Hello,

We sell robot kits and spare parts online, mostly to hobbyists and school clubs. We need a powered joint for their arms, legs and pan-tilt heads: a digital position servo that arrives already fitted between two U-brackets. We expect to sell 20,000 a year.

It should stall at 35 kg·cm on 8.4 V, which is 3.5 kg at 100 mm, and hold 3.5 kg fixed directly to its moving bracket for long periods. It turns 180° for pulses of 500 to 2500 µs, and 60° unloaded in 0.26 s or less. The supply is 4.8 to 8.4 V through a three-way JR plug at 2.54 mm, on at least 280 mm of lead.

In line, keep it within 72 mm between the two mounting faces, 66 mm across the joint and 24 mm thick at the fixed part, and under 110 g. Both mounting faces take M3 screws on a 10 mm grid, so that joints bolt to each other. The shaft must accept ordinary 25-tooth, 5.9 mm horns with an M3 centre screw.

Returns hurt us most. Customers complain of stripped gears or a burnt motor after a jam, a wobbly arm, or one that stands crooked at 1500 µs. We want it in line within 2°, unharmed by a ten-second jam, and with nothing loose after a 1 m drop in its parcel. Use is indoors, 0 to 40 °C, dusty but dry.

We can pay €13 delivered. The maker produces small metal and plastic mechanisms. It cannot grind bores under 3 mm, nor hold moulded hole positions closer than 0.1 mm.

Regards,
Purchasing

---

**Torque and speed from one small motor**

35 kg·cm is 3.43 N·m. The lasting load is gentler: 3.5 kg centred at the moving web's face, 27.8 mm from the axis, asks 34.3 N × 0.0278 m = 0.95 N·m. I rate the joint at 1.1 N·m for long use and treat stall as a matter of moments.

The 24 mm thickness limits the motor. A brushed motor of Ø17 × 20 fits a body 20.5 mm thick. It runs at 13,000 rpm and gives 18 mN·m at stall, of which I count on 17 after losses in bridge and lead. With 70% gear efficiency, stall needs a ratio of at least 3.43 / (0.017 × 0.7) = 288. The speed target, 231°/s, allows at most 78,000 / 231 = 338. I choose 49:9, 56:14, 41:9 and 33:11, together 298:1. That gives 3.5 N·m and 262°/s, or 60° in 0.23 s.

**Four meshes above the motor**

At stall the last mesh carries 3.43 N·m / 8.325 mm = 412 N at the pitch circle. On a 4.5 mm face of module 0.5 that is 183 MPa before any tooth-form factor, so moulded plastic gears are out. The three compound gears and the output gear are 16MnCr5, moulded from powder and case-hardened. Hobbing them from bar would cost more, and a hob has no room to run out where a pinion stands against its wheel. Only the motor pinion, a plain brass piece, is hobbed.

The potentiometer sits under the output shaft and the motor beside it, with its axis 19.7 mm away, almost where the second gear's pin has to stand. Moving that pin sideways would need 1.76 mm for the pinion's tip plus 0.75 mm for the pin's own radius, 2.5 mm in all. The second wheel leaves only 2.0 mm to the cover's wall. So the pin stands in a tower over the motor pinion, and the second gear is a bell that turns round the tower. The first and third gears share a pin 11.1 mm from the output.

That middle pin takes 412 N from the output mesh and 159 N from the third wheel, both the same way. It is therefore Ø2.5, while the tower pin is Ø1.5. Brass bushes spread the load in the plastic at both ends of the middle pin and at the top of the tower pin. The output gear runs in two 6 × 12 × 3 ball bearings with its wheel midway. The mesh's full 442 N gives each 221 N, and the arm's load adds under 30 N at the upper one, against a static rating of about 290 N. Plain holes in plastic would wear into the wobble that customers send back.

The fine gears are where the maker's limits bite. Bores of 2.5 and 1.5 mm can't be ground, so they are broached before hardening and tried with a plug gauge. In the deck that carries the pins, the middle pin's seat is the datum, and tower and motor seats are placed from it within a zone of Ø0.12 mm. The 56-tooth wheel has long teeth to stay in mesh over that scatter.

**A case in three layers**

An all-plastic case would be cheapest, but would hold the motor's heat. An all-milled aluminium one doesn't suit €13. I put aluminium only round the motor: a 16.6 mm slice of extruded 6063-T6, milled at its ends and in the motor's seat. Gear cover, rear cover and gear deck are moulded in PBT-GF30, which gives bosses, seats and posts without further work. Four 2 × 32 screws run from the gear cover through the slice into the rear cover.

**Carrying the arm on both sides**

A bracket on the driven side alone would save a disc and a bearing. But 34.3 N at the web's middle, 27.5 mm from that leg, would twist the 20 × 3 strip by about 0.2° before any bearing play. With the shaft upright, the load would also tilt it in its two bearings, 14.5 mm apart, and add 34.3 × 27.8 / 14.5 = 66 N to the 221 N that each takes at stall. That makes 287 N, with nothing to spare below 290. So the moving bracket also has a leg on the rear cover, on an idler disc with a 5 × 8 × 2.5 bearing.

Both brackets are 5052-H32 strip, stamped and bent, the cheapest way to a U at this volume. The fixed one, which the case holds by both legs, is 2 mm thick; the moving one, driven by one leg alone, is 3 mm. The fixed one holds the bare body by seven screws, three in front and four behind. Its web stands 5.1 mm off the case, which leaves room for M3 nuts. The moving web's inner face lies 24.8 mm from the axis, 9.6 mm beyond the grommet, so that the lead can turn aside.

The drive disc, 6061-T6, slides onto the 25-tooth spline and is clamped by an M3 screw. Four M3 screws on a 14 mm circle pass the torque to the bracket at 3430 / (4 × 7) = 122 N each. The M3 screws at the discs have locking patches against loosening in the post.

**Electronics and lead**

A 5 kΩ potentiometer reads the shaft; a magnetic sensor would add a magnet and a chip to the price. Flats on the shaft and its coupling let it go together only one way. The board lies across the rear, soldered straight to the motor's tags. A shunt and a thermistor let the controller drop to 1 A after 2 s of stall and switch off at 80 °C. The 320 mm lead leaves through a soft grommet.

**Assembly and service**

One bush, the tower pin and the lower bearing are pressed into the deck. The first gear slides in sideways under the tower, and the middle pin goes through it. Potentiometer and motor are screwed underneath, and the deck drops into the middle case. Board, remaining gears, grease and covers follow, then the short bracket. The servo is powered at 1500 µs while the drive disc goes on by hand. A spline tooth is 14.4°, so up to 7.2° is left over, and the controller stores it as zero. The long bracket goes on last. For service both brackets and the drive disc come off first, because the short bracket's round leg covers two case screws and the disc overlaps the heads of the other two.

**Check against the brief**

- Stall torque, 35 kg·cm: 3.5 N·m calculated at the shaft against 3.43, on an assumed gear efficiency of 70%, to be tested; if it falls short, the ratio must rise toward 338. Stall torque sets the long bracket's 3 mm sheet. If the next link is bolted through all its columns of holes, the free end of a 2 mm web would see 3430 / (0.312 × 20 × 2²) = 137 MPa in shear, and 5052-H32 yields at about 112. Its surface could take a slight permanent twist. A second joint has only two columns; bolted to the middle ones, it leaves two 3.2 mm holes open in the twisted part, which at 2 mm would see 3430 / (0.302 × 13.6 × 2²) = 209 MPa and stay bent. At 3 mm it sees 3430 / (0.287 × 13.6 × 3²) = 98 MPa. The holes' edges see more, so it must be tried at stall.
- 3.5 kg held on the bracket: 0.95 N·m against a rating of 1.1 if the load is centred at the web's face; motor heat to be tested. Missed for a bulkier load: 1.1 / 34.3 puts the limit at 32 mm from the axis, only 4 mm beyond the web's face. Holding such a load needs a motor with more lasting torque, thicker and dearer, and wider gears in the last two meshes, so I ask the buyer how far out the load's centre will lie.
- Speed: 0.23 s by calculation, to be tested.
- Travel of 180°: the brackets have room for it. The controller ends it, as there is no stop, so its limits are to be tested. Unpowered, the arm can fall to 136° from in line, where its web meets the case; the potentiometer still reads it there. With 3.5 kg on it, that fall can crush a finger. Safety without power is therefore missed: the board needs a normally closed switch across the motor's tags, which brakes the arm whenever the drive is off; its room, its cost and the speed of sinking have to be worked out.
- Plug and lead: met, with 320 mm of lead for the 280 asked. It is packed coiled inside the arm's sweep; before power goes on it must be uncoiled and led away clear of the web.
- Pulses and supply range: to be tested with the controller's firmware.
- Size: met, with 65.2 mm of the 72 between faces, 62 mm of the 66 across the screw heads and 20.5 mm of the 24 in thickness.
- Mass: not shown, as the estimate of 109 g is only 1 g below the limit: a piece-by-piece sum gives 104 g, and lead, board parts and grease add about 5 g. The first samples must be weighed; if they reach 110 g, the fixed bracket and the discs must lose metal.
- M3 grid and 25-tooth shaft: met, with 3.2 mm holes 10 mm apart, 2 × 4 in the moving web and 2 × 2 in the fixed one, and a 5.9 mm spline with an M3 thread.
- In line within 2°: to be tested. I estimate 0.8° of lost motion in the gears.
- Ten-second jam: to be tested with the controller's firmware. The last two meshes are heavily stressed at stall and will last only at the 1.1 N·m rating. Their tooth stress in a sudden jam, with the rotor's momentum added, has still to be worked out.
- 1 m drop: to be tested.
- Dust: to be tested. The shaft has only a greased 0.2 mm gap, and the seams have no seals.
- 0 to 40 °C: to be tested, starting in cold grease and holding 3.5 kg at 40 °C, which leaves 40 °C of warming before the controller switches off.
- €13: not costed. The moulded covers and gears, stamped brackets and potentiometer serve it, but parts, assembly and delivery must be priced before release.

The other weak spot is the small gears: some broached bores may bind after hardening, and the finest mesh has little margin at the loose end of its tolerances. Hardened samples must set the broach's size. The maker must confirm that his 0.1 mm is the diameter of a zone, and the mesh's contact ratio, with all play included, must then come out above 1; otherwise its teeth or centres must change.

Open points, not yet in the model that follows:

- Braking of the unpowered arm: holds up release.
- Motor size and width of the last two meshes: hold up release until the buyer has answered.

design.py (build123d, millimetres) builds the pieces and their assembly, and ends with product, the parts list, where each made piece names the folder of its shop programs. Its other words: bodies: what moves as one, the first standing still; joins: how the copies of a body hold; joints: a tree, each at 0 in the pose drawn; couples: gears, screws, belts and cables; cables: drawn only; order: each copy with the way it comes from, and how far; show: about six seconds of the product at work; stands: false if it is held, hung or bolted down; mounted: what a wall, door or bench holds; yearly: how many are made in a year; spec: the ratings, loads, sizes and flows of such a product; drives: what moves each axis; tools: tool points with their payload; tolerances: datums, sizes and fits that matter, by piece. Part 1 of 2:

FILE: design.py
"""Dual-shaft digital robot servo (35 kg cm, 180 degrees) between two U-brackets.

The pieces are drawn in the servo's frame: Z along the output shaft, zero at the seam
of gear cover and middle case; X from the output shaft toward the motor.
"""
from collections import namedtuple
from math import acos, asin, cos, hypot, pi, radians, sin, sqrt, tan

from build123d import *


# Case
BODY_L, BODY_W, BODY_R = 40, 20.5, 1.5
AXIS_FROM_END = 9.7
BODY_X = BODY_L / 2 - AXIS_FROM_END
GEAR_COVER_H, MIDDLE_H, REAR_COVER_H = 12.7, 16.6, 11.2
REAR_SEAM = -MIDDLE_H
REAR_FACE = REAR_SEAM - REAR_COVER_H
DRAFT = 0.5
CASE_SCREW_PITCH = (35.2, 15)
CASE_SCREWS = [(BODY_X + i * CASE_SCREW_PITCH[0] / 2, j * CASE_SCREW_PITCH[1] / 2) for i in (-1, 1) for j in (-1, 1)]
M2_CLEAR, PILOT_D, PILOT_DEPTH, BOSS_D = 2.2, 1.6, 4.8, 4
LEAD_IN, FLOOR_FILLET = 0.3, 0.4

# Gear cover
GEAR_COVER_CHAMFER = (1.5, 1.1)  # along the axis, across it
RECESS_DEPTH, RECESS_R = 2, 2
OUTPUT_BOSS_D, OUTPUT_BOSS_H, BOSS_BLEND = 15, 1.3, 0.3
GEAR_SPARE_HOLES = [(7, 8), (7, -8)]
GEAR_WALL, GEAR_CEILING, COLUMN_R, PAD_R, PAD_H = 1.2, 10.7, 1.95, 2.9, 1.2
SPARE_DEPTH, SPARE_BOSS_D, LEG_BOSS_D = 3, 3.2, 4.3
SHAFT_HOLE_D = 6.4  # a close lip over the upper bearing, its gap filled with grease

# Middle case
MIDDLE_WALL, MOTOR_SEAT_D, MOTOR_SEAT_WALL = 1.3, 17.2, 1.2
CHANNEL_D, CHANNEL_MOUTH, CHANNEL_LUG_D, END_VOID_W = 2.3, 1.8, 4.6, 10.6
RIM, RIM_R, REAR_LIP_H, PLAY = 0.8, 1.6, 1, 0.05

# Rear cover
REAR_CHAMFER = (2.2, 1.2)
IDLER_BOSS_D, IDLER_BOSS_H = 15.6, 1.8
REAR_SPARE_HOLES = [(-4, 7.9), (-4, -7.9)]
REAR_WALL, REAR_FLOOR, REAR_SPARE_BOSS_D, REAR_SPARE_DEPTH = 1.65, 1.5, 3.4, 2.4
IDLER_SHOULDER_D, IDLER_HUB_D, IDLER_PILOT_D = 5.9, 5, 2

# Brackets and discs
SHEET, LONG_SHEET, STRIP_W = 2, 3, 20  # each is bent to an inside radius of its own thickness; stall would twist a long web of 2 for good
LONG_W, LONG_REACH, SHORT_REACH = 58, 27.8, 37.4
DRIVE_FACE = 19  # where the long bracket meets the drive disc
IDLER_FACE = DRIVE_FACE - (LONG_W - 2 * LONG_SHEET)
LEG_HOLE_D, LEG_SPARE_D, WEB_HOLE_D, WEB_GRID = 8, 3, 6, 10
M3_CLEAR = 3.2  # ISO 273, fine series
SCREW_CIRCLE, SHORT_LEG_X, SQUARE_LEG_R = 14, 20.4, 2
ROUND_LEG_HOLES = [(SHORT_LEG_X + SCREW_CIRCLE / 2 * i, SCREW_CIRCLE / 2 * j) for i, j in ((0, 1), (1, 0), (0, -1), (-1, 0))]
SQUARE_LEG_HOLES = [(SHORT_LEG_X + i * CASE_SCREW_PITCH[1] / 2, j * CASE_SCREW_PITCH[1] / 2) for i in (-1, 1) for j in (-1, 1)]
DISC_SCREWS = [(SCREW_CIRCLE / 2 * i, SCREW_CIRCLE / 2 * j) for i, j in ((1, 0), (0, 1), (-1, 0), (0, -1))]
DISC_D, DISC_T, DISC_EDGE, DISC_BEVEL, HUB_D, HUB_H, HUB_FILLET = 20, 2.5, 0.2, 0.5, 9, 2.2, 1
HEAD_POCKET_D, HEAD_POCKET_DEPTH = 7, 0.8
DISC_WEB, CHIP_ROOM_D, CHIP_ROOM_H, CENTRE_HOLE_D = 0.9, 6.1, 0.5, 3.2
IDLER_RING_D, IDLER_RING_H = 10, 0.5  # lengthens the idler bearing's seat
SWING = 68
ARM_ANGLE = 180 - SWING

# Gear train, 298 : 1. Teeth, bores, pins and thrust faces run in lithium grease with MoS2, 0.5 g in all. Teeth and modules
Gear = namedtuple("Gear", "module teeth shift addendum fillet", defaults=[0.38])  # the root fillet, in modules, is that of ISO 53
MOTOR_PINION, WHEEL_1 = Gear(0.3, 9, 0.45, 0.9), Gear(0.3, 49, -0.9, 0.85)
# Room for the scatter of this mesh's centres: the pinion is shifted less than they allow, and its small fillet clears the wheel's long tips
PINION_1, WHEEL_2 = Gear(0.25, 14, 0.65, 0.92, 0.2), Gear(0.25, 56, -0.8, 1.15)
PINION_2, WHEEL_3 = Gear(0.35, 9, 0.45, 0.9), Gear(0.35, 41, -0.45, 0.9)
PINION_3, OUTPUT_WHEEL = Gear(0.5, 11, 0.5, 0.95), Gear(0.5, 33, -0.3, 0.9)
PRESSURE_ANGLE, BACKLASH = 20, 0.02  # each gear's teeth are that much thinner


def centres(pinion, wheel):
    """A mesh opens by the sum of its profile shifts."""
    return pinion.module * ((pinion.teeth + wheel.teeth) / 2 + pinion.shift + wheel.shift)


def tip_radius(gear):
    return gear.module * (gear.teeth / 2 + gear.addendum + gear.shift)


MIDDLE_PIN_X = centres(PINION_3, OUTPUT_WHEEL)
TOWER_PIN_X = MIDDLE_PIN_X + centres(PINION_2, WHEEL_3)
MOTOR_X = MIDDLE_PIN_X + centres(MOTOR_PINION, WHEEL_1)
GEAR_CLEAR = 0.25  # round the tips of a wheel
# The fine meshes need these bands. The moulds are tuned to them, and the seats' places are gauged from the middle pin's
MIDDLE_SEAT_POSITION, SEAT_POSITION = 0.1, 0.12
TOWER_SEAT_BAND, MOTOR_PILOT_BAND, GEAR_BORE_BAND = [-0.02, 0.045], [-0.04, 0.035], [0, 0.025]

# Heights in the gearbox. Wheels that overlap stand 0.5 apart, and keep half of that at the ends of their float
DECK_Z, DECK_T = -1.3, 2.2  # the deck's floor lies sunk in the middle case
DECK_BACK = DECK_Z - DECK_T
END_FLOAT, BUSH_PROUD = 0.2, 0.2  # the float of each stack of gears between deck and cover
MOTOR_PINION_Z, MOTOR_PINION_H = -1.7, 2.2
GEAR_1_Z, WHEEL_1_H, GEAR_1_H = DECK_Z + BUSH_PROUD + END_FLOAT / 4, 1, 3.1
GEAR_2_Z, WHEEL_2_H, BELL_D, BELL_H, BELL_ROOF, GEAR_2_H = 0.5, 1.2, 8.6, 6.1, 1.2, 9.6
GEAR_3_Z, WHEEL_3_H, GEAR_3_H = GEAR_1_Z + GEAR_1_H + END_FLOAT / 4, 2.6, 7.6
DISH_D, DISH_DEPTH = 9.8, 0.6  # in the third wheel, for the cover's long bush
OUTPUT_Z, OUTPUT_WHEEL_H, OUTPUT_RIM_D, OUTPUT_WEB = GEAR_3_Z, 4.5, 11.6, 2.2

# Pins and bushes. Each pin is pressed in at the deck and is a close push fit in the cover.
# At stall the third gear bends the middle pin with 590 N, to 660 MPa, and the cover's bush presses its seat with 26 MPa
MIDDLE_PIN_D, MIDDLE_PIN_L, TOWER_PIN_D, TOWER_PIN_L = 2.5, 15, 1.5, 10
PIN_PLAY, PIN_PRESS, TOWER_PRESS, PLASTIC_PRESS, BORE_EDGE = 0.01, 0.02, 0.015, 0.04, 0.1
GEAR_PLAY = 0.02
Bush = namedtuple("Bush", "d height bore")
DECK_BUSH, PIN_BUSH, TOWER_BUSH = Bush(6, DECK_T + BUSH_PROUD, MIDDLE_PIN_D - PIN_PRESS), Bush(6, 2.7, MIDDLE_PIN_D + PIN_PLAY), Bush(4, 1.7, TOWER_PIN_D + PIN_PLAY)
BUSH_WALL, BUSH_EDGE = 1.5, 0.15
COVER_BUSH_TOP = GEAR_3_Z + GEAR_3_H - DISH_DEPTH + END_FLOAT / 2 + PIN_BUSH.height
TOWER_PIN_Z = COVER_BUSH_TOP - END_FLOAT - TOWER_PIN_L

# Output shaft: the 25T servo spline, 5.9 across, with an M3 centre thread. The disc is a push fit on it, and the centre screw clamps it
SPLINE_TEETH, SPLINE_D, SPLINE_ROOT_D, SPLINE_H, SPLINE_PLAY = 25, 5.9, 5.35, 3.2, 0.01
SHAFT_TOP = DRIVE_FACE - HEAD_POCKET_DEPTH - DISC_WEB
M3_CORE, SHAFT_THREAD_DEPTH, SHAFT_DRILL_DEPTH = 2.5, 6, 6.9

# Bearings. The output wheel lies midway between two MR126, pressed into deck and cover, and its ground journals slide into them.
# At stall each takes 220 N of the last mesh's 440, against a static rating of 290
Bearing = namedtuple("Bearing", "bore outside width inner_land outer_land")
MR126, MR85 = Bearing(6, 12, 3, 7.7, 10.4), Bearing(5, 8, 2.5, 5.9, 7.2)
JOURNAL_PLAY, IDLER_PRESS, POST_PLAY = 0.005, 0.006, 0.06
COLLAR_D, RELIEF_H = 7.2, 0.15  # the collars touch the inner rings only, the seats' shoulders the outer ones
LOWER_BEARING_Z, UPPER_BEARING_Z = DECK_Z - END_FLOAT / 2 - MR126.width, 10.1
IDLER_BEARING_Z = IDLER_FACE + DISC_T + IDLER_RING_H - MR85.width

# The coupling in the lower journal. One flat outside and one inside clock the wiper to the output gear
COUPLING_D, COUPLING_FLAT, COUPLING_H = 4.6, 1.7, 2.4
COUPLING_PRESS, CRUSH, CRUSH_RIB_R, CRUSH_RIB_PITCH = 0.02, 0.1, 0.4, 1.6
COUPLING_Z = LOWER_BEARING_Z + END_FLOAT / 2
SHAFT_CORE_D, SHAFT_CORE_TOP = 3.3, 8

# Gear deck
DECK_RIM_W, DECK_RIM_H, BEARING_BOSS_D, BEARING_FLOOR = 0.9, 1, 15, 1.1
TOWER_D, TOWER_H, PINION_ROOM_D, PINION_ROOM_H = 6, GEAR_2_Z + BELL_H - BELL_ROOF - END_FLOAT / 2 - DECK_Z, 3.9, 2.1
POT_SCREWS, POT_BOSS_D, POT_PILOT_D, POT_PROUD = [(1.3, 6.5), (1.3, -6.5)], 4, 1.35, 0.3
MOTOR_SCREWS, MOTOR_SCREW_CLEAR = [(MOTOR_X, 5), (MOTOR_X, -5)], 1.8
BOARD_POSTS, BOARD_POST_D, PEG_D, PEG_H, PEG_HOLE_D = [(-3.2, 6.6), (-3.2, -6.6)], 2.7, 1.4, 0.9, 1.5

# Motor, potentiometer and board
MOTOR_D, MOTOR_L, MOTOR_NOSE_D, MOTOR_NOSE_H, MOTOR_SHAFT_D, MOTOR_THREAD_DEPTH = 17, 20, 5, 1, 1.5, 2.6
MOTOR_KEY_X = 5.5  # a third hole in its face takes a peg, so that its poles can't be swapped
MOTOR_TAGS, TAG, TAG_HOLE_D = [(MOTOR_X, 6), (MOTOR_X, -6)], (1.4, 0.3, 2), 1.5
POT_W, POT_H, POT_NOSE_D, POT_NOSE_H, POT_SHAFT_D, POT_FLAT = 9.5, 5, 5, 1, 3, 0.8
POT_TAGS = [(5.2, 2.5), (5.2, 0), (5.2, -2.5)]
POT_FACE = LOWER_BEARING_Z - BEARING_FLOOR
POT_BACK = POT_FACE - POT_H
BOARD_T, BOARD_L, BOARD_W, BOARD_R, BOARD_NOTCH, BOSS_NOTCH_D = 1, 36, 16.6, 0.8, (2.8, 3.2), 4.4
BOARD_Z, BOARD_GAP = DECK_BACK - MOTOR_L - BOARD_T, 0.1
LEAD_PADS = [(-4.9, 2), (-4.9, 0), (-4.9, -2)]  # signal, plus, ground
POT_PADS = [(2.5, 6.7), (0.9, 6.7), (-0.7, 6.7)]  # 3.3 V, wiper, ground
LEAD_HOLE_D, POT_HOLE_D = 0.9, 0.6

# Lead, grommet and plug
CORE_D, CORE_PITCH, POT_WIRE_D = 1.3, 1.35, 0.7
POT_LOOP_R, POT_LOOP_Z = 2.8, (-16.2, -15.3, -14.4)  # the slack of the potentiometer's three wires
GROMMET_FLANGE, GROMMET_SLEEVE, GROMMET_OUT, GROMMET_BLEND = (7.2, 4, 1.3), (6.2, 3.2), 5.5, 0.3
GROMMET_NECK, GROMMET_KEEPER, GROMMET_SQUEEZE, LEAD_SLOT = (5.6, 2.8), (8, 1), 0.4, 1.1
GROMMET_Z = REAR_SEAM - GROMMET_NECK[1] / 2
PLUG_L, PLUG_W, PLUG_T, PLUG_PITCH, PLUG_KEY = 14, 7.9, 2.7, 2.54, 0.7  # JR servo plug

Screw = namedtuple("Screw", "d length head_d head_h")
DISC_SCREW, DRIVE_SCREW, IDLER_SCREW = Screw(3, 6, 5, 2), Screw(3, 6, 5, 2), Screw(2.5, 6, 5.5, 2.1)
BRACKET_SCREW, CASE_SCREW = Screw(2, 6, 3.4, 1.3), Screw(2, 32, 3.4, 1.3)
MOTOR_SCREW, POT_SCREW = Screw(1.6, 4, 3.2, 1.3), Screw(1.7, 5, 4.5, 1.3)

ON_BASE = (Align.CENTER, Align.CENTER, Align.MIN)
HANGING = (Align.CENTER, Align.CENTER, Align.MAX)


def level(z):
    return Plane.XY.offset(z)


def at(points, z):
    return [(x, y, z) for x, y in points]


def polar(radius, angle):
    return Vector(radius * cos(angle), radius * sin(angle))


def outward(x, y):
    """The signs that lead from the middle of the case to the corner of that screw."""
    return (1 if x > BODY_X else -1), (1 if y > 0 else -1)


def rims(part, z, radius, x=0):
    """The round edges of that radius at that height, about the axis through x."""
    return [e for e in part.edges().filter_by(GeomType.CIRCLE) if abs(e.radius - radius) < 0.06 and (e.arc_center - Vector(x, 0, z)).length < 1e-3]


def case_outline(z, inset=0.0, radius=BODY_R):
    with BuildSketch(level(z)) as outline:
        with Locations((BODY_X, 0)):
            RectangleRounded(BODY_L - 2 * inset, BODY_W - 2 * inset, radius)
    return outline.sketch


def corner_squares(radius):
    """At each case screw, a patch from the corner of the case to that radius inside the screw."""
    size = 10
    with BuildSketch() as patches:
        for x, y in CASE_SCREWS:
            i, j = outward(x, y)
            with Locations((x + i * (size / 2 - radius), y + j * (size / 2 - radius))):
                RectangleRounded(size, size, radius)
    return patches.sketch


def cover_room(z, wall, column):
    """The hollow of a cover: inside its wall, between the columns of the four case screws."""
    outline, columns = case_outline(0, wall, 0.5), corner_squares(column)
    with BuildSketch(level(z)) as room:
        add(outline)
        add(columns, mode=Mode.SUBTRACT)
    return room.sketch


def cover_body(z, height, edge, way):
    """The outside of a cover: drafted walls from the seam at z, and a chamfer round its face."""
    along, across = edge
    lean = (height - along) * tan(radians(DRAFT))
    steps = [case_outline(z + way * h, inset, BODY_R - inset) for h, inset in ((0, 0), (height - along, lean), (height, lean + across))]
    with BuildPart() as body:
        loft(steps, ruled=True)
    return body.part


def teeth(gear, z):
    """The outline of an involute spur gear, its flanks blended into the root circle; one tooth points along +X."""
    m, count, shift, blend = gear.module, gear.teeth, gear.shift, gear.fillet * gear.module
    alpha = radians(PRESSURE_ANGLE)
    base, tip, root = m * count / 2 * cos(alpha), tip_radius(gear), m * (count / 2 - 1.25 + shift)

    def half(r):
        """Half the angle that a tooth takes up at that radius."""
        roll = acos(base / max(r, base))
        return (pi / 2 + 2 * shift * tan(alpha) - BACKLASH / m) / count + tan(alpha) - alpha - tan(roll) + roll

    # A fillet leaves the flank at the radius foot, and meets the root circle at the angle heel from the tooth's middle
    centre = root + blend
    foot, heel = sqrt(centre ** 2 - blend ** 2), half(base) + asin(blend / centre)
    if foot > base:
        foot, heel = hypot(base, sqrt(centre ** 2 - base ** 2) - blend), half(centre) + blend / base
    start = max(base, foot)
    radii = [start + (tip - start) * (k / 4) ** 1.5 for k in range(5)]
    pitch, edges = 2 * pi / count, []
    for a in (k * pitch for k in range(count)):
        for side in (-1, 1):
            edges.append(Edge.make_spline([polar(r, a + side * half(r)) for r in radii]))
            if foot < base:
                edges.append(Edge.make_line(polar(foot, a + side * half(foot)), polar(base, a + side * half(base))))
            edges.append(Edge.make_tangent_arc(polar(root, a + side * heel), polar(1, a + side * (heel - pi / 2)), polar(foot, a + side * half(foot))))
        edges.append(Edge.make_three_point_arc(polar(tip, a - half(tip)), polar(tip, a), polar(tip, a + half(tip))))
        edges.append(Edge.make_three_point_arc(polar(root, a + heel), polar(root, a + pitch / 2), polar(root, a + pitch - heel)))
    return level(z) * Face(Wire(edges))


def spline_points(play=0.0):
    """The corners of the 25T serration."""
    pitch = 2 * pi / SPLINE_TEETH
    corners = ((SPLINE_ROOT_D, -0.4), (SPLINE_D, -0.1), (SPLINE_D, 0.1), (SPLINE_ROOT_D, 0.4))
    return [polar((d + play) / 2, (k + share) * pitch) for k in range(SPLINE_TEETH) for d, share in corners]


def one_flat(z, d, flat):
    """A round with a flat toward +Y, that far from its axis."""
    with BuildSketch(level(z)) as outline:
        Circle(d / 2)
        with Locations((0, flat)):
            Rectangle(d, d, align=(Align.CENTER, Align.MIN), mode=Mode.SUBTRACT)
    return outline.sketch


def lead_in(z, d, way, size=LEAD_IN, x=0):
    """What a chamfer takes from the mouth of a bore that begins at Z = z and runs that way along Z."""
    with BuildPart() as cone:
        with Locations(Plane((x, 0, z), z_dir=(0, 0, way))):
            Cone(d / 2 + size, d / 2 - size, 2 * size, align=ON_BASE)
    return cone.part


def u_strip(reach, low, high, sheet):
    """Strip bent to a U, open toward -X: the web's outside at X = reach, the legs' outsides at Z = low and high."""
    with BuildPart() as strip:
        with BuildSketch(Plane.XZ):
            with Locations((reach, (low + high) / 2)):
                RectangleRounded(3 * reach, high - low, 2 * sheet, align=(Align.MAX, Align.CENTER))
            with Locations((reach - sheet, (low + high) / 2)):
                RectangleRounded(4 * reach, high - low - 2 * sheet, sheet, align=(Align.MAX, Align.CENTER), mode=Mode.SUBTRACT)
        extrude(amount=STRIP_W / 2, both=True)
    return strip.part


def web_holes(reach, middle, columns):
    """The pattern by which units are bolted web to web."""
    with BuildSketch(Plane.YZ.offset(reach)) as holes:
        with Locations((0, middle)):
            Circle(WEB_HOLE_D / 2)
            with GridLocations(WEB_GRID, WEB_GRID, 2, columns):
                Circle(M3_CLEAR / 2)
    return holes.sketch


def make_long_bracket():
    low, high = IDLER_FACE - LONG_SHEET, DRIVE_FACE + LONG_SHEET
    strip, holes = u_strip(LONG_REACH, low, high, LONG_SHEET), web_holes(LONG_REACH, (low + high) / 2, 4)
    with BuildPart() as bracket:
        add(strip)
        with BuildSketch(level(low)):
            Circle(STRIP_W / 2)
            Rectangle(LONG_REACH, STRIP_W, align=(Align.MIN, Align.CENTER))
            Circle(LEG_HOLE_D / 2, mode=Mode.SUBTRACT)
            with Locations(*DISC_SCREWS):
                Circle(M3_CLEAR / 2, mode=Mode.SUBTRACT)
            with PolarLocations(SCREW_CIRCLE / 2, 2, start_angle=-45, angular_range=180):
                Circle(LEG_SPARE_D / 2, mode=Mode.SUBTRACT)
        extrude(amount=LONG_W, mode=Mode.INTERSECT)
        extrude(holes, amount=-LONG_SHEET, mode=Mode.SUBTRACT)
    return bracket.part


def make_short_bracket():
    low, high = REAR_FACE - SHEET, GEAR_COVER_H + SHEET
    middle = (low + high) / 2
    strip, holes = u_strip(SHORT_REACH, low, high, SHEET), web_holes(SHORT_REACH, middle, 2)
    with BuildPart() as bracket:
        with BuildSketch(level(middle)):  # the round leg, on the gear cover
            with Locations((SHORT_LEG_X, 0)):
                Circle(STRIP_W / 2)
                Rectangle(SHORT_REACH, STRIP_W, align=(Align.MIN, Align.CENTER))
                Circle(LEG_HOLE_D / 2, mode=Mode.SUBTRACT)
            with Locations(*ROUND_LEG_HOLES):
                Circle(M2_CLEAR / 2, mode=Mode.SUBTRACT)
        extrude(amount=high - middle)
        with BuildSketch(level(middle)):  # the square leg, on the rear cover
            with Locations((SHORT_LEG_X, 0)):
                RectangleRounded(STRIP_W, STRIP_W, SQUARE_LEG_R)
                Rectangle(SHORT_REACH, STRIP_W, align=(Align.MIN, Align.CENTER))
                Circle(LEG_HOLE_D / 2, mode=Mode.SUBTRACT)
            with Locations(*SQUARE_LEG_HOLES):
                Circle(M2_CLEAR / 2, mode=Mode.SUBTRACT)
        extrude(amount=low - middle)
        add(strip, mode=Mode.INTERSECT)
        extrude(holes, amount=-SHEET, mode=Mode.SUBTRACT)
    return bracket.part


def make_drive_disc():
    """Z = 0 is the face that meets the bracket."""
    floor = -HEAD_POCKET_DEPTH - DISC_WEB
    with BuildPart() as disc:
        Cylinder(DISC_D / 2, DISC_T, align=HANGING)
        Cylinder(HUB_D / 2, DISC_T + HUB_H, align=HANGING)
        fillet(rims(disc, -DISC_T, HUB_D / 2), HUB_FILLET)
        chamfer(rims(disc, 0, DISC_D / 2), DISC_BEVEL)
        chamfer(rims(disc, -DISC_T, DISC_D / 2) + rims(disc, -DISC_T - HUB_H, HUB_D / 2), DISC_EDGE)
        CounterBoreHole(CENTRE_HOLE_D / 2, HEAD_POCKET_D / 2, HEAD_POCKET_DEPTH)
        with BuildSketch(level(floor)):
            Polygon(*spline_points(SPLINE_PLAY), align=None)
        extrude(amount=-DISC_T - HUB_H - floor, mode=Mode.SUBTRACT)
        with Locations((0, 0, floor)):  # room for the broach's chips
            Cylinder(CHIP_ROOM_D / 2, CHIP_ROOM_H, align=HANGING, mode=Mode.SUBTRACT)
        with Locations((0, 0, -DISC_T - HUB_H)):
            Cone(CHIP_ROOM_D / 2, CHIP_ROOM_D / 2 - 2 * LEAD_IN, 2 * LEAD_IN, align=ON_BASE, mode=Mode.SUBTRACT)
        with Locations(*DISC_SCREWS):
            Hole(DISC_SCREW.d / 2)
    return disc.part


def make_idler_disc():
    """Z = 0 is the face that meets the bracket."""
    top = DISC_T + IDLER_RING_H
    with BuildPart() as disc:
        Cylinder(DISC_D / 2, DISC_T, align=ON_BASE)
        Cylinder(IDLER_RING_D / 2, top, align=ON_BASE)
        with Locations((0, 0, top)):
            CounterBoreHole(HEAD_POCKET_D / 2, (MR85.outside - IDLER_PRESS) / 2, MR85.width)
        chamfer(rims(disc, 0, DISC_D / 2), DISC_BEVEL)
        chamfer(rims(disc, DISC_T, DISC_D / 2), DISC_EDGE)
        chamfer(rims(disc, top, MR85.outside / 2), LEAD_IN)
        with Locations(*DISC_SCREWS):
            Hole(DISC_SCREW.d / 2)
    return disc.part


def make_gear_cover():
    body = cover_body(0, GEAR_COVER_H, GEAR_COVER_CHAMFER, 1)
    room, pads, recesses = cover_room(0, GEAR_WALL, COLUMN_R), corner_squares(PAD_R), corner_squares(RECESS_R)
    inside = case_outline(0, GEAR_WALL / 2)
    top, seat = GEAR_COVER_H + OUTPUT_BOSS_H, MR126.outside - PLASTIC_PRESS
    mouth = lead_in(GEAR_CEILING, seat, 1)
    with BuildPart() as cover:
        add(body)
        with Locations((0, 0, GEAR_COVER_H)):
            Cylinder(OUTPUT_BOSS_D / 2, OUTPUT_BOSS_H, align=ON_BASE)
        fillet(rims(cover, top, OUTPUT_BOSS_D / 2) + rims(cover, GEAR_COVER_H, OUTPUT_BOSS_D / 2), BOSS_BLEND)
        extrude(room, amount=GEAR_CEILING, taper=DRAFT, mode=Mode.SUBTRACT)
        fillet(cover.edges().filter_by_position(Axis.Z, GEAR_CEILING - PLAY, GEAR_CEILING + PLAY), FLOOR_FILLET)
        # Corner recesses for the case screws, on pads
        with BuildSketch(level(GEAR_CEILING)):
            add(pads)
            add(inside, mode=Mode.INTERSECT)
        extrude(amount=-PAD_H)
        with BuildSketch(level(GEAR_COVER_H - RECESS_DEPTH)):
            add(recesses)
        extrude(amount=RECESS_DEPTH, mode=Mode.SUBTRACT)
        with Locations(*CASE_SCREWS):
            Hole(M2_CLEAR / 2)
        # Bosses and pilot holes for the round leg; the third gear leaves no room under its fourth hole
        for places, d, depth in ((ROUND_LEG_HOLES[:3], LEG_BOSS_D, PILOT_DEPTH), (GEAR_SPARE_HOLES, SPARE_BOSS_D, SPARE_DEPTH)):
            with BuildSketch(level(GEAR_CEILING)):
                with Locations(*places):
                    Circle(d / 2)
            extrude(amount=GEAR_COVER_H - depth - RIM - GEAR_CEILING)
            with Locations(*at(places, GEAR_COVER_H)):
                Cylinder(PILOT_D / 2, depth, align=HANGING, mode=Mode.SUBTRACT)
        # Room for the output wheel in the end wall, and for the third wheel between the bosses
        with BuildSketch():
            Circle(tip_radius(OUTPUT_WHEEL) + GEAR_CLEAR + PLAY)
        extrude(amount=OUTPUT_Z + OUTPUT_WHEEL_H + 3 * END_FLOAT, taper=DRAFT, mode=Mode.SUBTRACT)
        with Locations((MIDDLE_PIN_X, 0, GEAR_CEILING)):
            Cylinder(tip_radius(WHEEL_3) + GEAR_CLEAR, GEAR_3_H, align=HANGING, mode=Mode.SUBTRACT)
        # Seats of the pin bushes and of the upper bearing
        for x, bush in ((MIDDLE_PIN_X, PIN_BUSH), (TOWER_PIN_X, TOWER_BUSH)):
            face = COVER_BUSH_TOP - bush.height + BUSH_PROUD
            with Locations((x, 0, face)):
                Cylinder(bush.d / 2 + BUSH_WALL, GEAR_CEILING - face, align=ON_BASE)
                Cylinder((bush.d - PLASTIC_PRESS) / 2, COVER_BUSH_TOP - face, align=ON_BASE, mode=Mode.SUBTRACT)
        with Locations((0, 0, UPPER_BEARING_Z)):
            Cylinder(seat / 2, MR126.width, align=ON_BASE, mode=Mode.SUBTRACT)
            Cylinder(MR126.outer_land / 2, MR126.width + RELIEF_H, align=ON_BASE, mode=Mode.SUBTRACT)
            Hole(SHAFT_HOLE_D / 2)
        add(mouth, mode=Mode.SUBTRACT)
    return cover.part


def middle_section(stock=0.0):
    """The extruded section: a room for potentiometer and board parts, the motor's seat, four screw channels.

    Stock stands in the motor's seat until it is milled, in one set-up with the deck's recess.
    """
    outline, inside = case_outline(0), case_outline(0, MIDDLE_WALL, 0.5)
    end = BODY_X + BODY_L / 2 - MIDDLE_WALL
    with BuildSketch() as room:
        add(inside)
        with Locations((MOTOR_X, 0)):
            Circle(MOTOR_SEAT_D / 2 + MOTOR_SEAT_WALL, mode=Mode.SUBTRACT)
            Rectangle(BODY_L, BODY_W, align=(Align.MIN, Align.CENTER), mode=Mode.SUBTRACT)
        with Locations(*CASE_SCREWS):
            Circle(CHANNEL_LUG_D / 2, mode=Mode.SUBTRACT)
        fillet(room.vertices().sort_by(Axis.X)[-2:], 0.8)
    with BuildSketch() as section:
        add(outline)
        add(room.sketch, mode=Mode.SUBTRACT)
        with Locations((MOTOR_X, 0)):
            Circle(MOTOR_SEAT_D / 2 - stock, mode=Mode.SUBTRACT)
        with Locations((end, 0)):
            RectangleRounded(end - MOTOR_X, END_VOID_W, 0.5, align=(Align.MAX, Align.CENTER), mode=Mode.SUBTRACT)
        for x, y in CASE_SCREWS:
            i, j = outward(x, y)
            with Locations((x, y)):
                Circle(CHANNEL_D / 2, mode=Mode.SUBTRACT)
            with Locations(Location((x, y), -j * (45 if i < 0 else 100))):
                Rectangle(CHANNEL_LUG_D, CHANNEL_MOUTH, align=(Align.MIN, Align.CENTER), mode=Mode.SUBTRACT)
    return section.sketch


def make_middle_case():
    section, front, rear = middle_section(), case_outline(0, RIM, RIM_R), case_outline(REAR_SEAM, RIM, RIM_R)
    with BuildPart() as case:
        extrude(section, amount=-MIDDLE_H)
        extrude(front, amount=DECK_BACK, mode=Mode.SUBTRACT)  # takes the gear deck
        extrude(rear, amount=REAR_LIP_H + 2 * PLAY, mode=Mode.SUBTRACT)  # takes the rear cover's lip
    return case.part


def make_rear_cover():
    body = cover_body(REAR_SEAM, REAR_COVER_H, REAR_CHAMFER, -1)
    lip, room = case_outline(REAR_SEAM, RIM + PLAY, RIM_R), cover_room(REAR_SEAM, REAR_WALL, BOSS_D / 2)
    floor, boss_top, shoulder = REAR_FACE + REAR_FLOOR, REAR_FACE - IDLER_BOSS_H, IDLER_BEARING_Z + MR85.width
    post_end = IDLER_BEARING_Z + PLAY  # the idler's screw clamps the inner ring against the shoulder
    with BuildPart() as cover:
        add(body)
        extrude(lip, amount=REAR_LIP_H)
        chamfer(cover.edges().group_by(Axis.Z)[-1], LEAD_IN)
        extrude(room, amount=REAR_LIP_H, mode=Mode.SUBTRACT)
        extrude(room, amount=REAR_SEAM - floor, dir=(0, 0, -1), taper=DRAFT, mode=Mode.SUBTRACT)
        fillet(cover.edges().filter_by_position(Axis.Z, floor - PLAY, floor + PLAY).filter_by(Plane.XY), FLOOR_FILLET)
        # The idler's boss, cored from inside, and its post
        with Locations((0, 0, REAR_FACE)):
            Cylinder(IDLER_BOSS_D / 2, IDLER_BOSS_H, align=HANGING)
            Cylinder(IDLER_SHOULDER_D / 2, REAR_FACE - shoulder, align=HANGING)
            Cylinder((MR85.bore - POST_PLAY) / 2, REAR_FACE - post_end, align=HANGING)
        chamfer(rims(cover, boss_top, IDLER_BOSS_D / 2) + rims(cover, post_end, MR85.bore / 2), LEAD_IN)
        with BuildSketch(level(floor)):
            Circle(IDLER_BOSS_D / 2 - REAR_FLOOR)
            Circle(IDLER_HUB_D / 2, mode=Mode.SUBTRACT)
        extrude(amount=-IDLER_BOSS_H, mode=Mode.SUBTRACT)
        Hole(IDLER_PILOT_D / 2)
        # Bosses for the square leg's screws stand in the board's notches; those of the blind spare holes keep the board on its pegs
        with Locations(*at(SQUARE_LEG_HOLES[:2], floor)):
            Cylinder(BOSS_D / 2, BOARD_Z + BOARD_T - 2 * BOARD_GAP - floor, align=ON_BASE)
            Hole(PILOT_D / 2)
        with Locations(*at(REAR_SPARE_HOLES, floor)):
            Cylinder(REAR_SPARE_BOSS_D / 2, BOARD_Z - BOARD_GAP - floor, align=ON_BASE)
        with Locations(*at(REAR_SPARE_HOLES, REAR_FACE)):
            Cylinder(PILOT_D / 2, REAR_SPARE_DEPTH, align=ON_BASE, mode=Mode.SUBTRACT)
        with Locations(*CASE_SCREWS):
            Hole(PILOT_D / 2)
        with Locations((-AXIS_FROM_END, 0, REAR_SEAM - GROMMET_NECK[1])):  # the grommet's notch
            Box(4 * REAR_WALL, GROMMET_NECK[0], REAR_COVER_H, align=ON_BASE, mode=Mode.SUBTRACT)
    return cover.part


def gear_window():
    """Where the first wheel slides in from the side and reaches through the tower to the motor's pinion."""
    with BuildSketch(level(DECK_BACK)) as window:
        with Locations((TOWER_PIN_X, 0)):
            Circle(TOWER_D / 2 + 0.1)
        with Locations((MIDDLE_PIN_X, 0)):
            Rectangle(2 * (tip_radius(WHEEL_1) + GEAR_CLEAR), BODY_W, mode=Mode.INTERSECT)
        with Locations((MOTOR_X, 0)):
            Circle(PINION_ROOM_D / 2)
    return window.sketch


def make_gear_deck():
    outline, notches, window = case_outline(0, RIM + PLAY, RIM_R), corner_squares(CHANNEL_D / 2), gear_window()
    rim_out = cover_room(0, GEAR_WALL + PLAY, COLUMN_R + PLAY)
    rim_in = cover_room(0, GEAR_WALL + PLAY + DECK_RIM_W, COLUMN_R + PLAY + DECK_RIM_W)
    seat, pin_hole, board_top = MR126.outside - PLASTIC_PRESS, TOWER_PIN_D - TOWER_PRESS, BOARD_Z + BOARD_T
    mouths = [lead_in(DECK_Z, seat, -1), lead_in(DECK_Z + TOWER_H, pin_hole, -1, x=TOWER_PIN_X)]
    slope = tan(radians(DRAFT))
    with BuildPart() as deck:
        with BuildSketch():
            add(outline)
            add(notches, mode=Mode.SUBTRACT)
        extrude(amount=DECK_BACK)
        chamfer(deck.edges().group_by(Axis.Z)[0], LEAD_IN)
        with BuildSketch():  # locates the gear cover
            add(rim_out)
            add(rim_in, mode=Mode.SUBTRACT)
        extrude(amount=DECK_RIM_H)
        chamfer(deck.faces().sort_by(Axis.Z)[-1].outer_wire().edges(), LEAD_IN)
        extrude(rim_in, amount=DECK_Z, mode=Mode.SUBTRACT)
        # The tower over the motor's pinion, and the seat of the middle pin's bush
        with Locations((TOWER_PIN_X, 0, DECK_Z)):
            Cone(TOWER_D / 2, TOWER_D / 2 - TOWER_H * slope, TOWER_H, align=ON_BASE)
        with Locations((TOWER_PIN_X, 0, TOWER_PIN_Z)):
            Cylinder(pin_hole / 2, TOWER_H, align=ON_BASE, mode=Mode.SUBTRACT)
        extrude(window, amount=DECK_T + PINION_ROOM_H, taper=DRAFT, mode=Mode.SUBTRACT)
        with Locations((MIDDLE_PIN_X, 0)):  # bush and pin are pressed down to the anvil, and later stand on the middle case's web
            Hole((DECK_BUSH.d - PLASTIC_PRESS) / 2)
        # Underneath: the motor's pilot, screw holes and peg
        with Locations((MOTOR_X, 0, DECK_BACK)):
            Cylinder((MOTOR_NOSE_D + PLAY) / 2, MOTOR_NOSE_H + 2 * PLAY, align=ON_BASE, mode=Mode.SUBTRACT)
        with Locations(*MOTOR_SCREWS):
            Hole(MOTOR_SCREW_CLEAR / 2)
        with Locations((MOTOR_X + MOTOR_KEY_X, 0, DECK_BACK)):
            Cone(PEG_D / 2 - BORE_EDGE, PEG_D / 2, PEG_H, align=HANGING)
        # The bearing's boss, the bosses that clock the potentiometer, and the posts on which the board's free end sits
        with Locations((0, 0, DECK_BACK)):
            Cylinder(BEARING_BOSS_D / 2, DECK_BACK - POT_FACE, align=HANGING)
        with BuildSketch(level(DECK_BACK)):
            with Locations(*POT_SCREWS):
                Circle(POT_BOSS_D / 2)
            Rectangle(POT_W + PLAY, POT_W + PLAY, mode=Mode.SUBTRACT)
        extrude(amount=DECK_BACK - POT_BACK - POT_PROUD, dir=(0, 0, -1), taper=DRAFT)
        with Locations(*at(POT_SCREWS, POT_BACK)):
            Cylinder(POT_PILOT_D / 2, POT_SCREW.length + 2 * POT_PROUD, align=ON_BASE, mode=Mode.SUBTRACT)
        with Locations(*at(BOARD_POSTS, board_top)):
            Cone(BOARD_POST_D / 2 - MOTOR_L * slope, BOARD_POST_D / 2, MOTOR_L, align=ON_BASE)
            Cone(PEG_D / 2 - BORE_EDGE, PEG_D / 2, PEG_H, align=HANGING)
        # The lower bearing's seat, and under it the potentiometer's pilot
        with Locations((0, 0, DECK_Z)):
            Cylinder(seat / 2, DECK_Z - LOWER_BEARING_Z, align=HANGING, mode=Mode.SUBTRACT)
            Cylinder(MR126.outer_land / 2, DECK_Z - LOWER_BEARING_Z + RELIEF_H, align=HANGING, mode=Mode.SUBTRACT)
            Hole((POT_NOSE_D + PLAY) / 2)
        add(mouths, mode=Mode.SUBTRACT)
    return deck.part


def make_motor_pinion():
    outline = teeth(MOTOR_PINION, 0)
    with BuildPart() as pinion:
        extrude(outline, amount=MOTOR_PINION_H, dir=(0, 0, 1))
        Hole((MOTOR_SHAFT_D - PIN_PRESS) / 2)
    return pinion.part


def make_first_gear(stock=0.0):
    """Stock stands in the bore until it is sized, here and in the next two gears."""
    wheel, pinion, bore = teeth(WHEEL_1, 0), teeth(PINION_1, 0), MIDDLE_PIN_D + GEAR_PLAY
    mouth = lead_in(GEAR_1_H, bore, -1, BORE_EDGE)
    with BuildPart() as gear:
        extrude(wheel, amount=WHEEL_1_H, dir=(0, 0, 1))
        extrude(pinion, amount=GEAR_1_H, dir=(0, 0, 1))
        Hole(bore / 2 - stock)
        add(mouth, mode=Mode.SUBTRACT)
    return gear.part


def make_second_gear(stock=0.0):
    """A bell over the deck's tower joins wheel and pinion."""
    wheel, pinion, bore = teeth(WHEEL_2, 0), teeth(PINION_2, BELL_H), TOWER_PIN_D + GEAR_PLAY
    mouth = lead_in(BELL_H - BELL_ROOF, bore, 1)
    with BuildPart() as gear:
        extrude(wheel, amount=WHEEL_2_H, dir=(0, 0, 1))
        with BuildSketch():
            Circle(BELL_D / 2)
        extrude(amount=BELL_H, taper=2 * DRAFT)
        fillet(gear.edges().group_by(Axis.Z)[-1], 0.6)
        with BuildSketch():
            Circle(TOWER_D / 2 + GEAR_CLEAR)
        extrude(amount=BELL_H - BELL_ROOF, taper=2 * DRAFT, mode=Mode.SUBTRACT)
        extrude(pinion, amount=GEAR_2_H - BELL_H, dir=(0, 0, 1))
        Hole(bore / 2 - stock)
        add(mouth, mode=Mode.SUBTRACT)
    return gear.part


def make_third_gear(stock=0.0):
    """The floor of its dish is the thrust face, so that the teeth pass well under the tower's bush and the upper bearing."""
    pinion, wheel, bore = teeth(PINION_3, 0), teeth(WHEEL_3, GEAR_3_H - WHEEL_3_H), MIDDLE_PIN_D + GEAR_PLAY
    mouth = lead_in(0, bore, 1)
    with BuildPart() as gear:
        extrude(pinion, amount=GEAR_3_H, dir=(0, 0, 1))
        extrude(wheel, amount=WHEEL_3_H, dir=(0, 0, 1))
        with Locations((0, 0, GEAR_3_H)):
            Cone(DISH_D / 2 - BORE_EDGE, DISH_D / 2, DISH_DEPTH, align=HANGING, mode=Mode.SUBTRACT)
        Hole(bore / 2 - stock)
        add(mouth, mode=Mode.SUBTRACT)
    return gear.part


def output_blank(stock=0.0):
    """The output gear before its centre thread; stock stands on its two journals."""
    wheel, socket = teeth(OUTPUT_WHEEL, OUTPUT_Z), one_flat(COUPLING_Z, COUPLING_D, COUPLING_FLAT)
    journal, journal_end = (MR126.bore - JOURNAL_PLAY) / 2, SHAFT_TOP - SPLINE_H
    collar_low, collar_high = LOWER_BEARING_Z + MR126.width, UPPER_BEARING_Z - END_FLOAT
    web = OUTPUT_Z + OUTPUT_WHEEL_H - OUTPUT_WEB
    with BuildPart() as gear:
        with Locations((0, 0, COUPLING_Z + LEAD_IN)):
            Cylinder(journal + stock, journal_end - COUPLING_Z - LEAD_IN, align=ON_BASE)
            Cone(journal - LEAD_IN / 2, journal, LEAD_IN, align=HANGING)
        with Locations((0, 0, collar_low)):
            Cylinder(COLLAR_D / 2, collar_high - collar_low, align=ON_BASE)
        extrude(wheel, amount=OUTPUT_WHEEL_H, dir=(0, 0, 1))
        with BuildSketch(level(OUTPUT_Z)):  # cored between hub and rim
            Circle(OUTPUT_RIM_D / 2)
            Circle(COLLAR_D / 2, mode=Mode.SUBTRACT)
        extrude(amount=OUTPUT_WHEEL_H - OUTPUT_WEB, mode=Mode.SUBTRACT)
        fillet(rims(gear, web, COLLAR_D / 2) + rims(gear, web, OUTPUT_RIM_D / 2), FLOOR_FILLET)
        with BuildSketch(level(journal_end - LEAD_IN)):
            Polygon(*spline_points(), align=None)
        extrude(amount=SPLINE_H)
        with Locations((0, 0, SHAFT_TOP)):  # leads into the bearing and the disc
            Cone(SPLINE_ROOT_D / 2 - PLAY, SPLINE_ROOT_D / 2 - LEAD_IN, LEAD_IN, align=HANGING)
        extrude(socket, amount=COUPLING_H, mode=Mode.SUBTRACT)
        with BuildSketch(level(COUPLING_Z + COUPLING_H)):  # cored, for even walls
            Circle(SHAFT_CORE_D / 2)
        extrude(amount=SHAFT_CORE_TOP - COUPLING_Z - COUPLING_H, taper=DRAFT, mode=Mode.SUBTRACT)
    return gear.part


def make_output_gear():
    blank = output_blank()
    with BuildPart() as gear:
        add(blank)
        with Locations((0, 0, SHAFT_TOP)):
            CounterBoreHole(M3_CORE / 2, DRIVE_SCREW.d / 2, SHAFT_THREAD_DEPTH, SHAFT_DRILL_DEPTH)
        with Locations((0, 0, SHAFT_TOP - SHAFT_DRILL_DEPTH)):
            Cone(0, M3_CORE / 2, M3_CORE / 2 / tan(radians(59)), align=HANGING, mode=Mode.SUBTRACT)
    return gear.part


def make_pot_coupling():
    """Its crush ribs take the play out between output gear and potentiometer."""
    outside = one_flat(0, COUPLING_D + COUPLING_PRESS, COUPLING_FLAT + COUPLING_PRESS / 2)
    slot = one_flat(0, POT_SHAFT_D + PLAY, POT_FLAT + PLAY / 2)
    sunk = CRUSH_RIB_R - CRUSH / 2
    with BuildPart() as coupling:
        extrude(outside, amount=COUPLING_H)
        chamfer(coupling.edges().group_by(Axis.Z)[-1], DISC_EDGE)
        extrude(slot, amount=COUPLING_H, mode=Mode.SUBTRACT)
        with BuildSketch():
            for flat, radius in ((COUPLING_FLAT - sunk, COUPLING_D / 2 - sunk), (POT_FLAT + sunk, POT_SHAFT_D / 2 + sunk)):
                with Locations((0, flat)), GridLocations(CRUSH_RIB_PITCH, 0, 2, 1):
                    Circle(CRUSH_RIB_R)
                with PolarLocations(radius, 2, start_angle=-150, angular_range=240):
                    Circle(CRUSH_RIB_R)
        extrude(amount=COUPLING_H - LEAD_IN)
    return coupling.part


def make_bush(size):
    """Its outside is knurled, to bite into the plastic; the pin enters at its top."""
    mouth = lead_in(size.height, size.bore, -1)
    with BuildPart() as bush:
        Cylinder(size.d / 2, size.height, align=ON_BASE)
        chamfer(bush.edges().filter_by(GeomType.CIRCLE), BUSH_EDGE)
        Hole(size.bore / 2)
        add(mouth, mode=Mode.SUBTRACT)
    return bush.part


def make_grommet():
    """Z = 0 is the outside of the case, and the lead runs along Z. Closing the case squeezes its neck onto the lead."""
    width, height, flange = GROMMET_FLANGE
    with BuildPart() as grommet:
        with BuildSketch():
            RectangleRounded(width, height, 0.4)
        extrude(amount=flange)
        fillet(grommet.edges().group_by(Axis.Z)[-1], GROMMET_BLEND)
        with BuildSketch(level(flange)):
            RectangleRounded(*GROMMET_SLEEVE, 0.5)
        extrude(amount=GROMMET_OUT - flange, taper=3)
        fillet(grommet.edges().group_by(Axis.Z)[-1], GROMMET_BLEND / 2)
        with BuildSketch():
            Rectangle(GROMMET_NECK[0], GROMMET_NECK[1] + GROMMET_SQUEEZE)
        extrude(amount=-REAR_WALL - PLAY)
        with BuildSketch(level(-REAR_WALL - PLAY)):
            RectangleRounded(GROMMET_KEEPER[0], GROMMET_NECK[1], 0.4)
        extrude(amount=-GROMMET_KEEPER[1])
        with BuildSketch():
            SlotCenterToCenter(2 * CORE_PITCH, LEAD_SLOT)
        extrude(amount=GROMMET_OUT, both=True, mode=Mode.SUBTRACT)
    return grommet.part


def board_outline():
    with BuildSketch() as outline:
        with Locations((BODY_X, 0)):
            Rectangle(BOARD_L, BOARD_W)
            with GridLocations(BOARD_L, BOARD_W, 2, 2):  # round the case screws' columns
                Rectangle(2 * BOARD_NOTCH[0], 2 * BOARD_NOTCH[1], mode=Mode.SUBTRACT)
        fillet(outline.vertices(), BOARD_R)
        with Locations(*SQUARE_LEG_HOLES[:2]):  # round the rear cover's bosses
            Circle(BOSS_NOTCH_D / 2, mode=Mode.SUBTRACT)
    return outline.sketch


def make_control_board():
    outline = board_outline()
    with BuildPart() as board:
        extrude(outline, amount=BOARD_T)
        for places, d in ((MOTOR_TAGS, TAG_HOLE_D), (LEAD_PADS, LEAD_HOLE_D), (POT_PADS, POT_HOLE_D), (BOARD_POSTS, PEG_HOLE_D)):
            with Locations(*places):
                Hole(d / 2)
    return board.part


def make_motor():
    """Z = 0 is its mounting face."""
    with BuildPart() as motor:
        Cylinder(MOTOR_D / 2, MOTOR_L, align=HANGING)
        fillet(motor.edges().filter_by(GeomType.CIRCLE), 0.6)
        Cylinder(MOTOR_NOSE_D / 2, MOTOR_NOSE_H, align=ON_BASE)
        with Locations((0, 0, MOTOR_NOSE_H)):
            Cylinder((MOTOR_SHAFT_D + PLAY) / 2, MOTOR_L, align=HANGING, mode=Mode.SUBTRACT)
        with Locations(*[(0, y, 0) for _, y in MOTOR_SCREWS]):
            Cylinder(MOTOR_SCREW.d / 2, MOTOR_THREAD_DEPTH, align=HANGING, mode=Mode.SUBTRACT)
        with Locations((MOTOR_KEY_X, 0)):
            Hole(PEG_HOLE_D / 2, MOTOR_NOSE_H)
        with Locations(*[(0, y, -MOTOR_L) for _, y in MOTOR_TAGS]):
            Box(*TAG, align=HANGING)
    return motor.part


def make_pot():
    """Z = 0 is its mounting face."""
    with BuildPart() as pot:
        with BuildSketch():
            RectangleRounded(POT_W, POT_W, 0.5)
        extrude(amount=-POT_H)
        Cylinder(POT_NOSE_D / 2, POT_NOSE_H, align=ON_BASE)
        with Locations((0, 0, POT_NOSE_H)):
            Cylinder((POT_SHAFT_D + PLAY) / 2, POT_H, align=HANGING, mode=Mode.SUBTRACT)
        with Locations(*at(POT_TAGS, 1 - POT_H)):
            Box(1, 0.8, 2.5, align=HANGING)
    return pot.part

def make_pot_shaft():
    foot, shoulder = POT_FACE + POT_NOSE_H - POT_H + PLAY, COUPLING_Z - END_FLOAT
    tip = shoulder + COUPLING_H
    with BuildPart() as shaft:
        with Locations((0, 0, foot)):
            Cylinder(POT_SHAFT_D / 2, tip - foot, align=ON_BASE)
        chamfer(rims(shaft, tip, POT_SHAFT_D / 2), LEAD_IN)
        with BuildSketch(Plane.YZ):  # the flat, with its lead-in
            Polygon((POT_FLAT, shoulder), (POT_SHAFT_D, shoulder), (POT_SHAFT_D, tip), (POT_FLAT - LEAD_IN, tip), (POT_FLAT, tip - LEAD_IN), align=None)
        extrude(amount=POT_SHAFT_D, both=True, mode=Mode.SUBTRACT)
    return shaft.part


def make_pin(d, length):
    with BuildPart() as pin:
        Cylinder(d / 2, length, align=ON_BASE)
        chamfer(pin.edges().filter_by(GeomType.CIRCLE), d / 6)
    return pin.part


def make_ring(bearing, outer):
    inside, outside = (bearing.inner_land + PLAY, bearing.outside) if outer else (bearing.bore, bearing.inner_land)
    with BuildPart() as ring:
        Cylinder(outside / 2, bearing.width, align=ON_BASE)
        Hole(inside / 2)
        if outer:
            with Locations((0, 0, 0), (0, 0, bearing.width)):
                Cylinder(bearing.outer_land / 2, 0.4, mode=Mode.SUBTRACT)
    return ring.part


def make_screw(screw):
    """A cross-recessed pan head screw; Z = 0 is the underside of its head."""
    d, length, head_d, head_h = screw
    with BuildPart() as part:
        with BuildSketch(Plane.XZ):
            with BuildLine():
                Polyline((0, head_h), (0, -length), (0.38 * d, -length), (d / 2, 0.12 * d - length), (d / 2, 0), (head_d / 2, 0), (head_d / 2, 0.4 * head_h))
                TangentArc((head_d / 2, 0.4 * head_h), (0.3 * head_d, head_h), tangent=(0, 1))
                Line((0.3 * head_d, head_h), (0, head_h))
            make_face()
        revolve(axis=Axis.Z)
        for plane in (Plane.XZ, Plane.YZ):
            with BuildSketch(plane):
                Polygon((-0.1 * d, 0.15 * head_h), (0.1 * d, 0.15 * head_h), (0.7 * d, 1.2 * head_h), (-0.7 * d, 1.2 * head_h), align=None)
            extrude(amount=0.11 * d, both=True, mode=Mode.SUBTRACT)
        with Locations((0, 0, head_h)):
            Cone(0.1 * d, 0.3 * d, 0.8 * head_h, align=HANGING, mode=Mode.SUBTRACT)
    return part.part


def make_plug():
    """X = 0 is its mouth; two chamfered edges key it."""
    with BuildPart() as plug:
        Box(PLUG_L, PLUG_W, PLUG_T, align=(Align.MIN, Align.CENTER, Align.MIN))
        chamfer(plug.edges().filter_by(Axis.X).group_by(Axis.Z)[0], PLUG_KEY)
        with Locations(*[(0, k * PLUG_PITCH, PLUG_T / 2) for k in (-1, 0, 1)]):
            Box(PLUG_L, 1, 1, mode=Mode.SUBTRACT)
        with Locations(*[(PLUG_L, k * PLUG_PITCH, PLUG_T / 2) for k in (-1, 0, 1)]):
            Box(4, 1.7, 1.7, mode=Mode.SUBTRACT)
        with Locations(*[(PLUG_L / 3, k * PLUG_PITCH, PLUG_T) for k in (-1, 0, 1)]):  # the contacts' latch windows
            Box(2, 1.4, 0.8, mode=Mode.SUBTRACT)
    return plug.part


def meshed(angle, gear, mate, toward):
    """How the mate stands if the gear stands at that angle, and the mate lies that way from it."""
    return toward + 180 + 180 / mate.teeth - (angle - toward) * gear.teeth / mate.teeth


# The servo lies on its broad side, the gear cover toward -x and the lead toward +y
AXIS_HEIGHT = BODY_W / 2
SERVO = Plane((0, 0, AXIS_HEIGHT), x_dir=(0, -1, 0), z_dir=(-1, 0, 0)).location
ARM = SERVO * Rot(0, 0, ARM_ANGLE)
FLIP = Rot(180, 0, 0)
GEAR_3_ANGLE = meshed(ARM_ANGLE, OUTPUT_WHEEL, PINION_3, 0)
GEAR_2_ANGLE = meshed(GEAR_3_ANGLE, WHEEL_3, PINION_2, 0)
GEAR_1_ANGLE = meshed(GEAR_2_ANGLE, WHEEL_2, PINION_1, 180)
PINION_ANGLE = meshed(GEAR_1_ANGLE, WHEEL_1, MOTOR_PINION, 0)
GROMMET_PLACE = SERVO * Plane((-AXIS_FROM_END, 0, GROMMET_Z), x_dir=(0, 1, 0), z_dir=(-1, 0, 0)).location
PLUG_PLACE = Location((-13.5, 18, 0), -8)
MOTOR_SHAFT_Z = DECK_BACK + MOTOR_NOSE_H - MOTOR_L + PLAY

if __name__ == "__main__":
    outer_ring, inner_ring = make_ring(MR126, True), make_ring(MR126, False)
    disc_screw, bracket_screw, case_screw = make_screw(DISC_SCREW), make_screw(BRACKET_SCREW), make_screw(CASE_SCREW)
    motor_screw, pot_screw = make_screw(MOTOR_SCREW), make_screw(POT_SCREW)
    assembly = Compound(children=[
        SERVO * make_middle_case(),  # Middle case-1
        SERVO * make_gear_cover(),  # Gear cover-1
        SERVO * make_rear_cover(),  # Rear cover-1
        SERVO * make_gear_deck(),  # Gear deck-1
        SERVO * make_short_bracket(),  # Short bracket-1
        GROMMET_PLACE * make_grommet(),  # Grommet-1
        PLUG_PLACE * make_plug(),  # Plug-1
        SERVO * Pos(0, 0, BOARD_Z) * make_control_board(),  # Control board-1
        SERVO * Pos(MOTOR_X, 0, DECK_BACK) * make_motor(),  # Motor-1
        SERVO * Pos(MOTOR_X, 0, MOTOR_SHAFT_Z) * make_pin(MOTOR_SHAFT_D, MOTOR_PINION_Z + MOTOR_PINION_H - MOTOR_SHAFT_Z),  # Motor shaft-1
        SERVO * Pos(0, 0, POT_FACE) * make_pot(),  # Potentiometer-1
        ARM * make_pot_shaft(),  # Potentiometer shaft-1
        SERVO * Pos(MIDDLE_PIN_X, 0, DECK_BACK) * make_bush(DECK_BUSH),  # Deck bush-1
        SERVO * Pos(MIDDLE_PIN_X, 0, COVER_BUSH_TOP) * FLIP * make_bush(PIN_BUSH),  # Pin bush-1
        SERVO * Pos(TOWER_PIN_X, 0, COVER_BUSH_TOP) * FLIP * make_bush(TOWER_BUSH),  # Tower bush-1
        SERVO * Pos(MIDDLE_PIN_X, 0, DECK_BACK) * make_pin(MIDDLE_PIN_D, MIDDLE_PIN_L),  # Middle pin-1
        SERVO * Pos(TOWER_PIN_X, 0, TOWER_PIN_Z) * make_pin(TOWER_PIN_D, TOWER_PIN_L),  # Tower pin-1
        SERVO * Location((MOTOR_X, 0, MOTOR_PINION_Z), PINION_ANGLE) * make_motor_pinion(),  # Motor pinion-1
        SERVO * Location((MIDDLE_PIN_X, 0, GEAR_1_Z), GEAR_1_ANGLE) * make_first_gear(),  # First gear-1
        SERVO * Location((TOWER_PIN_X, 0, GEAR_2_Z), GEAR_2_ANGLE) * make_second_gear(),  # Second gear-1
        SERVO * Location((MIDDLE_PIN_X, 0, GEAR_3_Z), GEAR_3_ANGLE) * make_third_gear(),  # Third gear-1
        ARM * make_output_gear(),  # Output gear-1
        ARM * Pos(0, 0, COUPLING_Z) * make_pot_coupling(),  # Potentiometer coupling-1
        SERVO * Pos(0, 0, LOWER_BEARING_Z) * outer_ring,  # Output bearing outer ring-1
        SERVO * Pos(0, 0, LOWER_BEARING_Z) * inner_ring,  # Output bearing inner ring-1
        SERVO * Pos(0, 0, UPPER_BEARING_Z) * outer_ring,  # Output bearing outer ring-2
        SERVO * Pos(0, 0, UPPER_BEARING_Z) * inner_ring,  # Output bearing inner ring-2
        SERVO * Pos(0, 0, IDLER_BEARING_Z) * make_ring(MR85, True),  # Idler bearing outer ring-1
        SERVO * Pos(0, 0, IDLER_BEARING_Z) * make_ring(MR85, False),  # Idler bearing inner ring-1
        ARM * Pos(0, 0, DRIVE_FACE) * make_drive_disc(),  # Drive disc-1
        ARM * Pos(0, 0, IDLER_FACE) * make_idler_disc(),  # Idler disc-1
        ARM * make_long_bracket(),  # Long bracket-1
        *[ARM * Pos(x, y, DRIVE_FACE + LONG_SHEET) * disc_screw for x, y in DISC_SCREWS],  # Disc screw
        *[ARM * Pos(x, y, IDLER_FACE - LONG_SHEET) * FLIP * disc_screw for x, y in DISC_SCREWS],  # Disc screw
        ARM * Pos(0, 0, DRIVE_FACE - HEAD_POCKET_DEPTH) * make_screw(DRIVE_SCREW),  # Drive screw-1
        SERVO * Pos(0, 0, IDLER_BEARING_Z) * FLIP * make_screw(IDLER_SCREW),  # Idler screw-1
        *[SERVO * Pos(x, y, GEAR_COVER_H + SHEET) * bracket_screw for x, y in ROUND_LEG_HOLES[:3]],  # Bracket screw
        *[SERVO * Pos(x, y, REAR_FACE - SHEET) * FLIP * bracket_screw for x, y in SQUARE_LEG_HOLES],  # Bracket screw
        *[SERVO * Pos(x, y, GEAR_COVER_H - RECESS_DEPTH) * case_screw for x, y in CASE_SCREWS],  # Case screw
        *[SERVO * Pos(x, y, DECK_Z) * motor_screw for x, y in MOTOR_SCREWS],  # Motor screw
        *[SERVO * Pos(x, y, POT_BACK) * FLIP * pot_screw for x, y in POT_SCREWS],  # Potentiometer screw
    ])


def world(x, y, z):
    """A point of the servo's frame in the product's."""
    return [-z, -x, AXIS_HEIGHT + y]


def copies(name, first, last):
    return [f"{name}-{k}" for k in range(first, last + 1)]


def bought_screw(name, screw, pitch, finish):
    """A negative pitch: it forms its own thread in plastic."""
    thread = {"male": True, "d": screw.d, "pitch": pitch, "from": [0, 0, 0], "to": [0, 0, -screw.length]}
    return {"bought": name, "material": "steel", "finish": finish, "threads": [thread]}


def made(folder, material, finish):
    return {"folder": folder, "material": material, "finish": finish}


def gear_axis(name, body, x):
    return {"name": name, "type": "hinge", "on": "case", "moves": body, "at": world(x, 0, 0), "axis": [1, 0, 0]}


def mesh(follows, drive, pinion, wheel, between):
    return {"follows": follows, "drive": drive, "ratio": -wheel.teeth / pinion.teeth, "between": between}


def put(names, way, travel):
    return {"put": names if isinstance(names, list) else [names], "from": way, "travel": travel}


# The lead, 320 long, lies in a hank behind the case, inside the long bracket's sweep
HANK_X, HANK_LOW, HANK_SHOULDER = (-5, 11, 20.5), 3.7, 15.1
HANK_TURNS = [(20.2, 20.1), (16.2, 20.1), (12.2, 18.1)]  # y and height of each turn's middle core
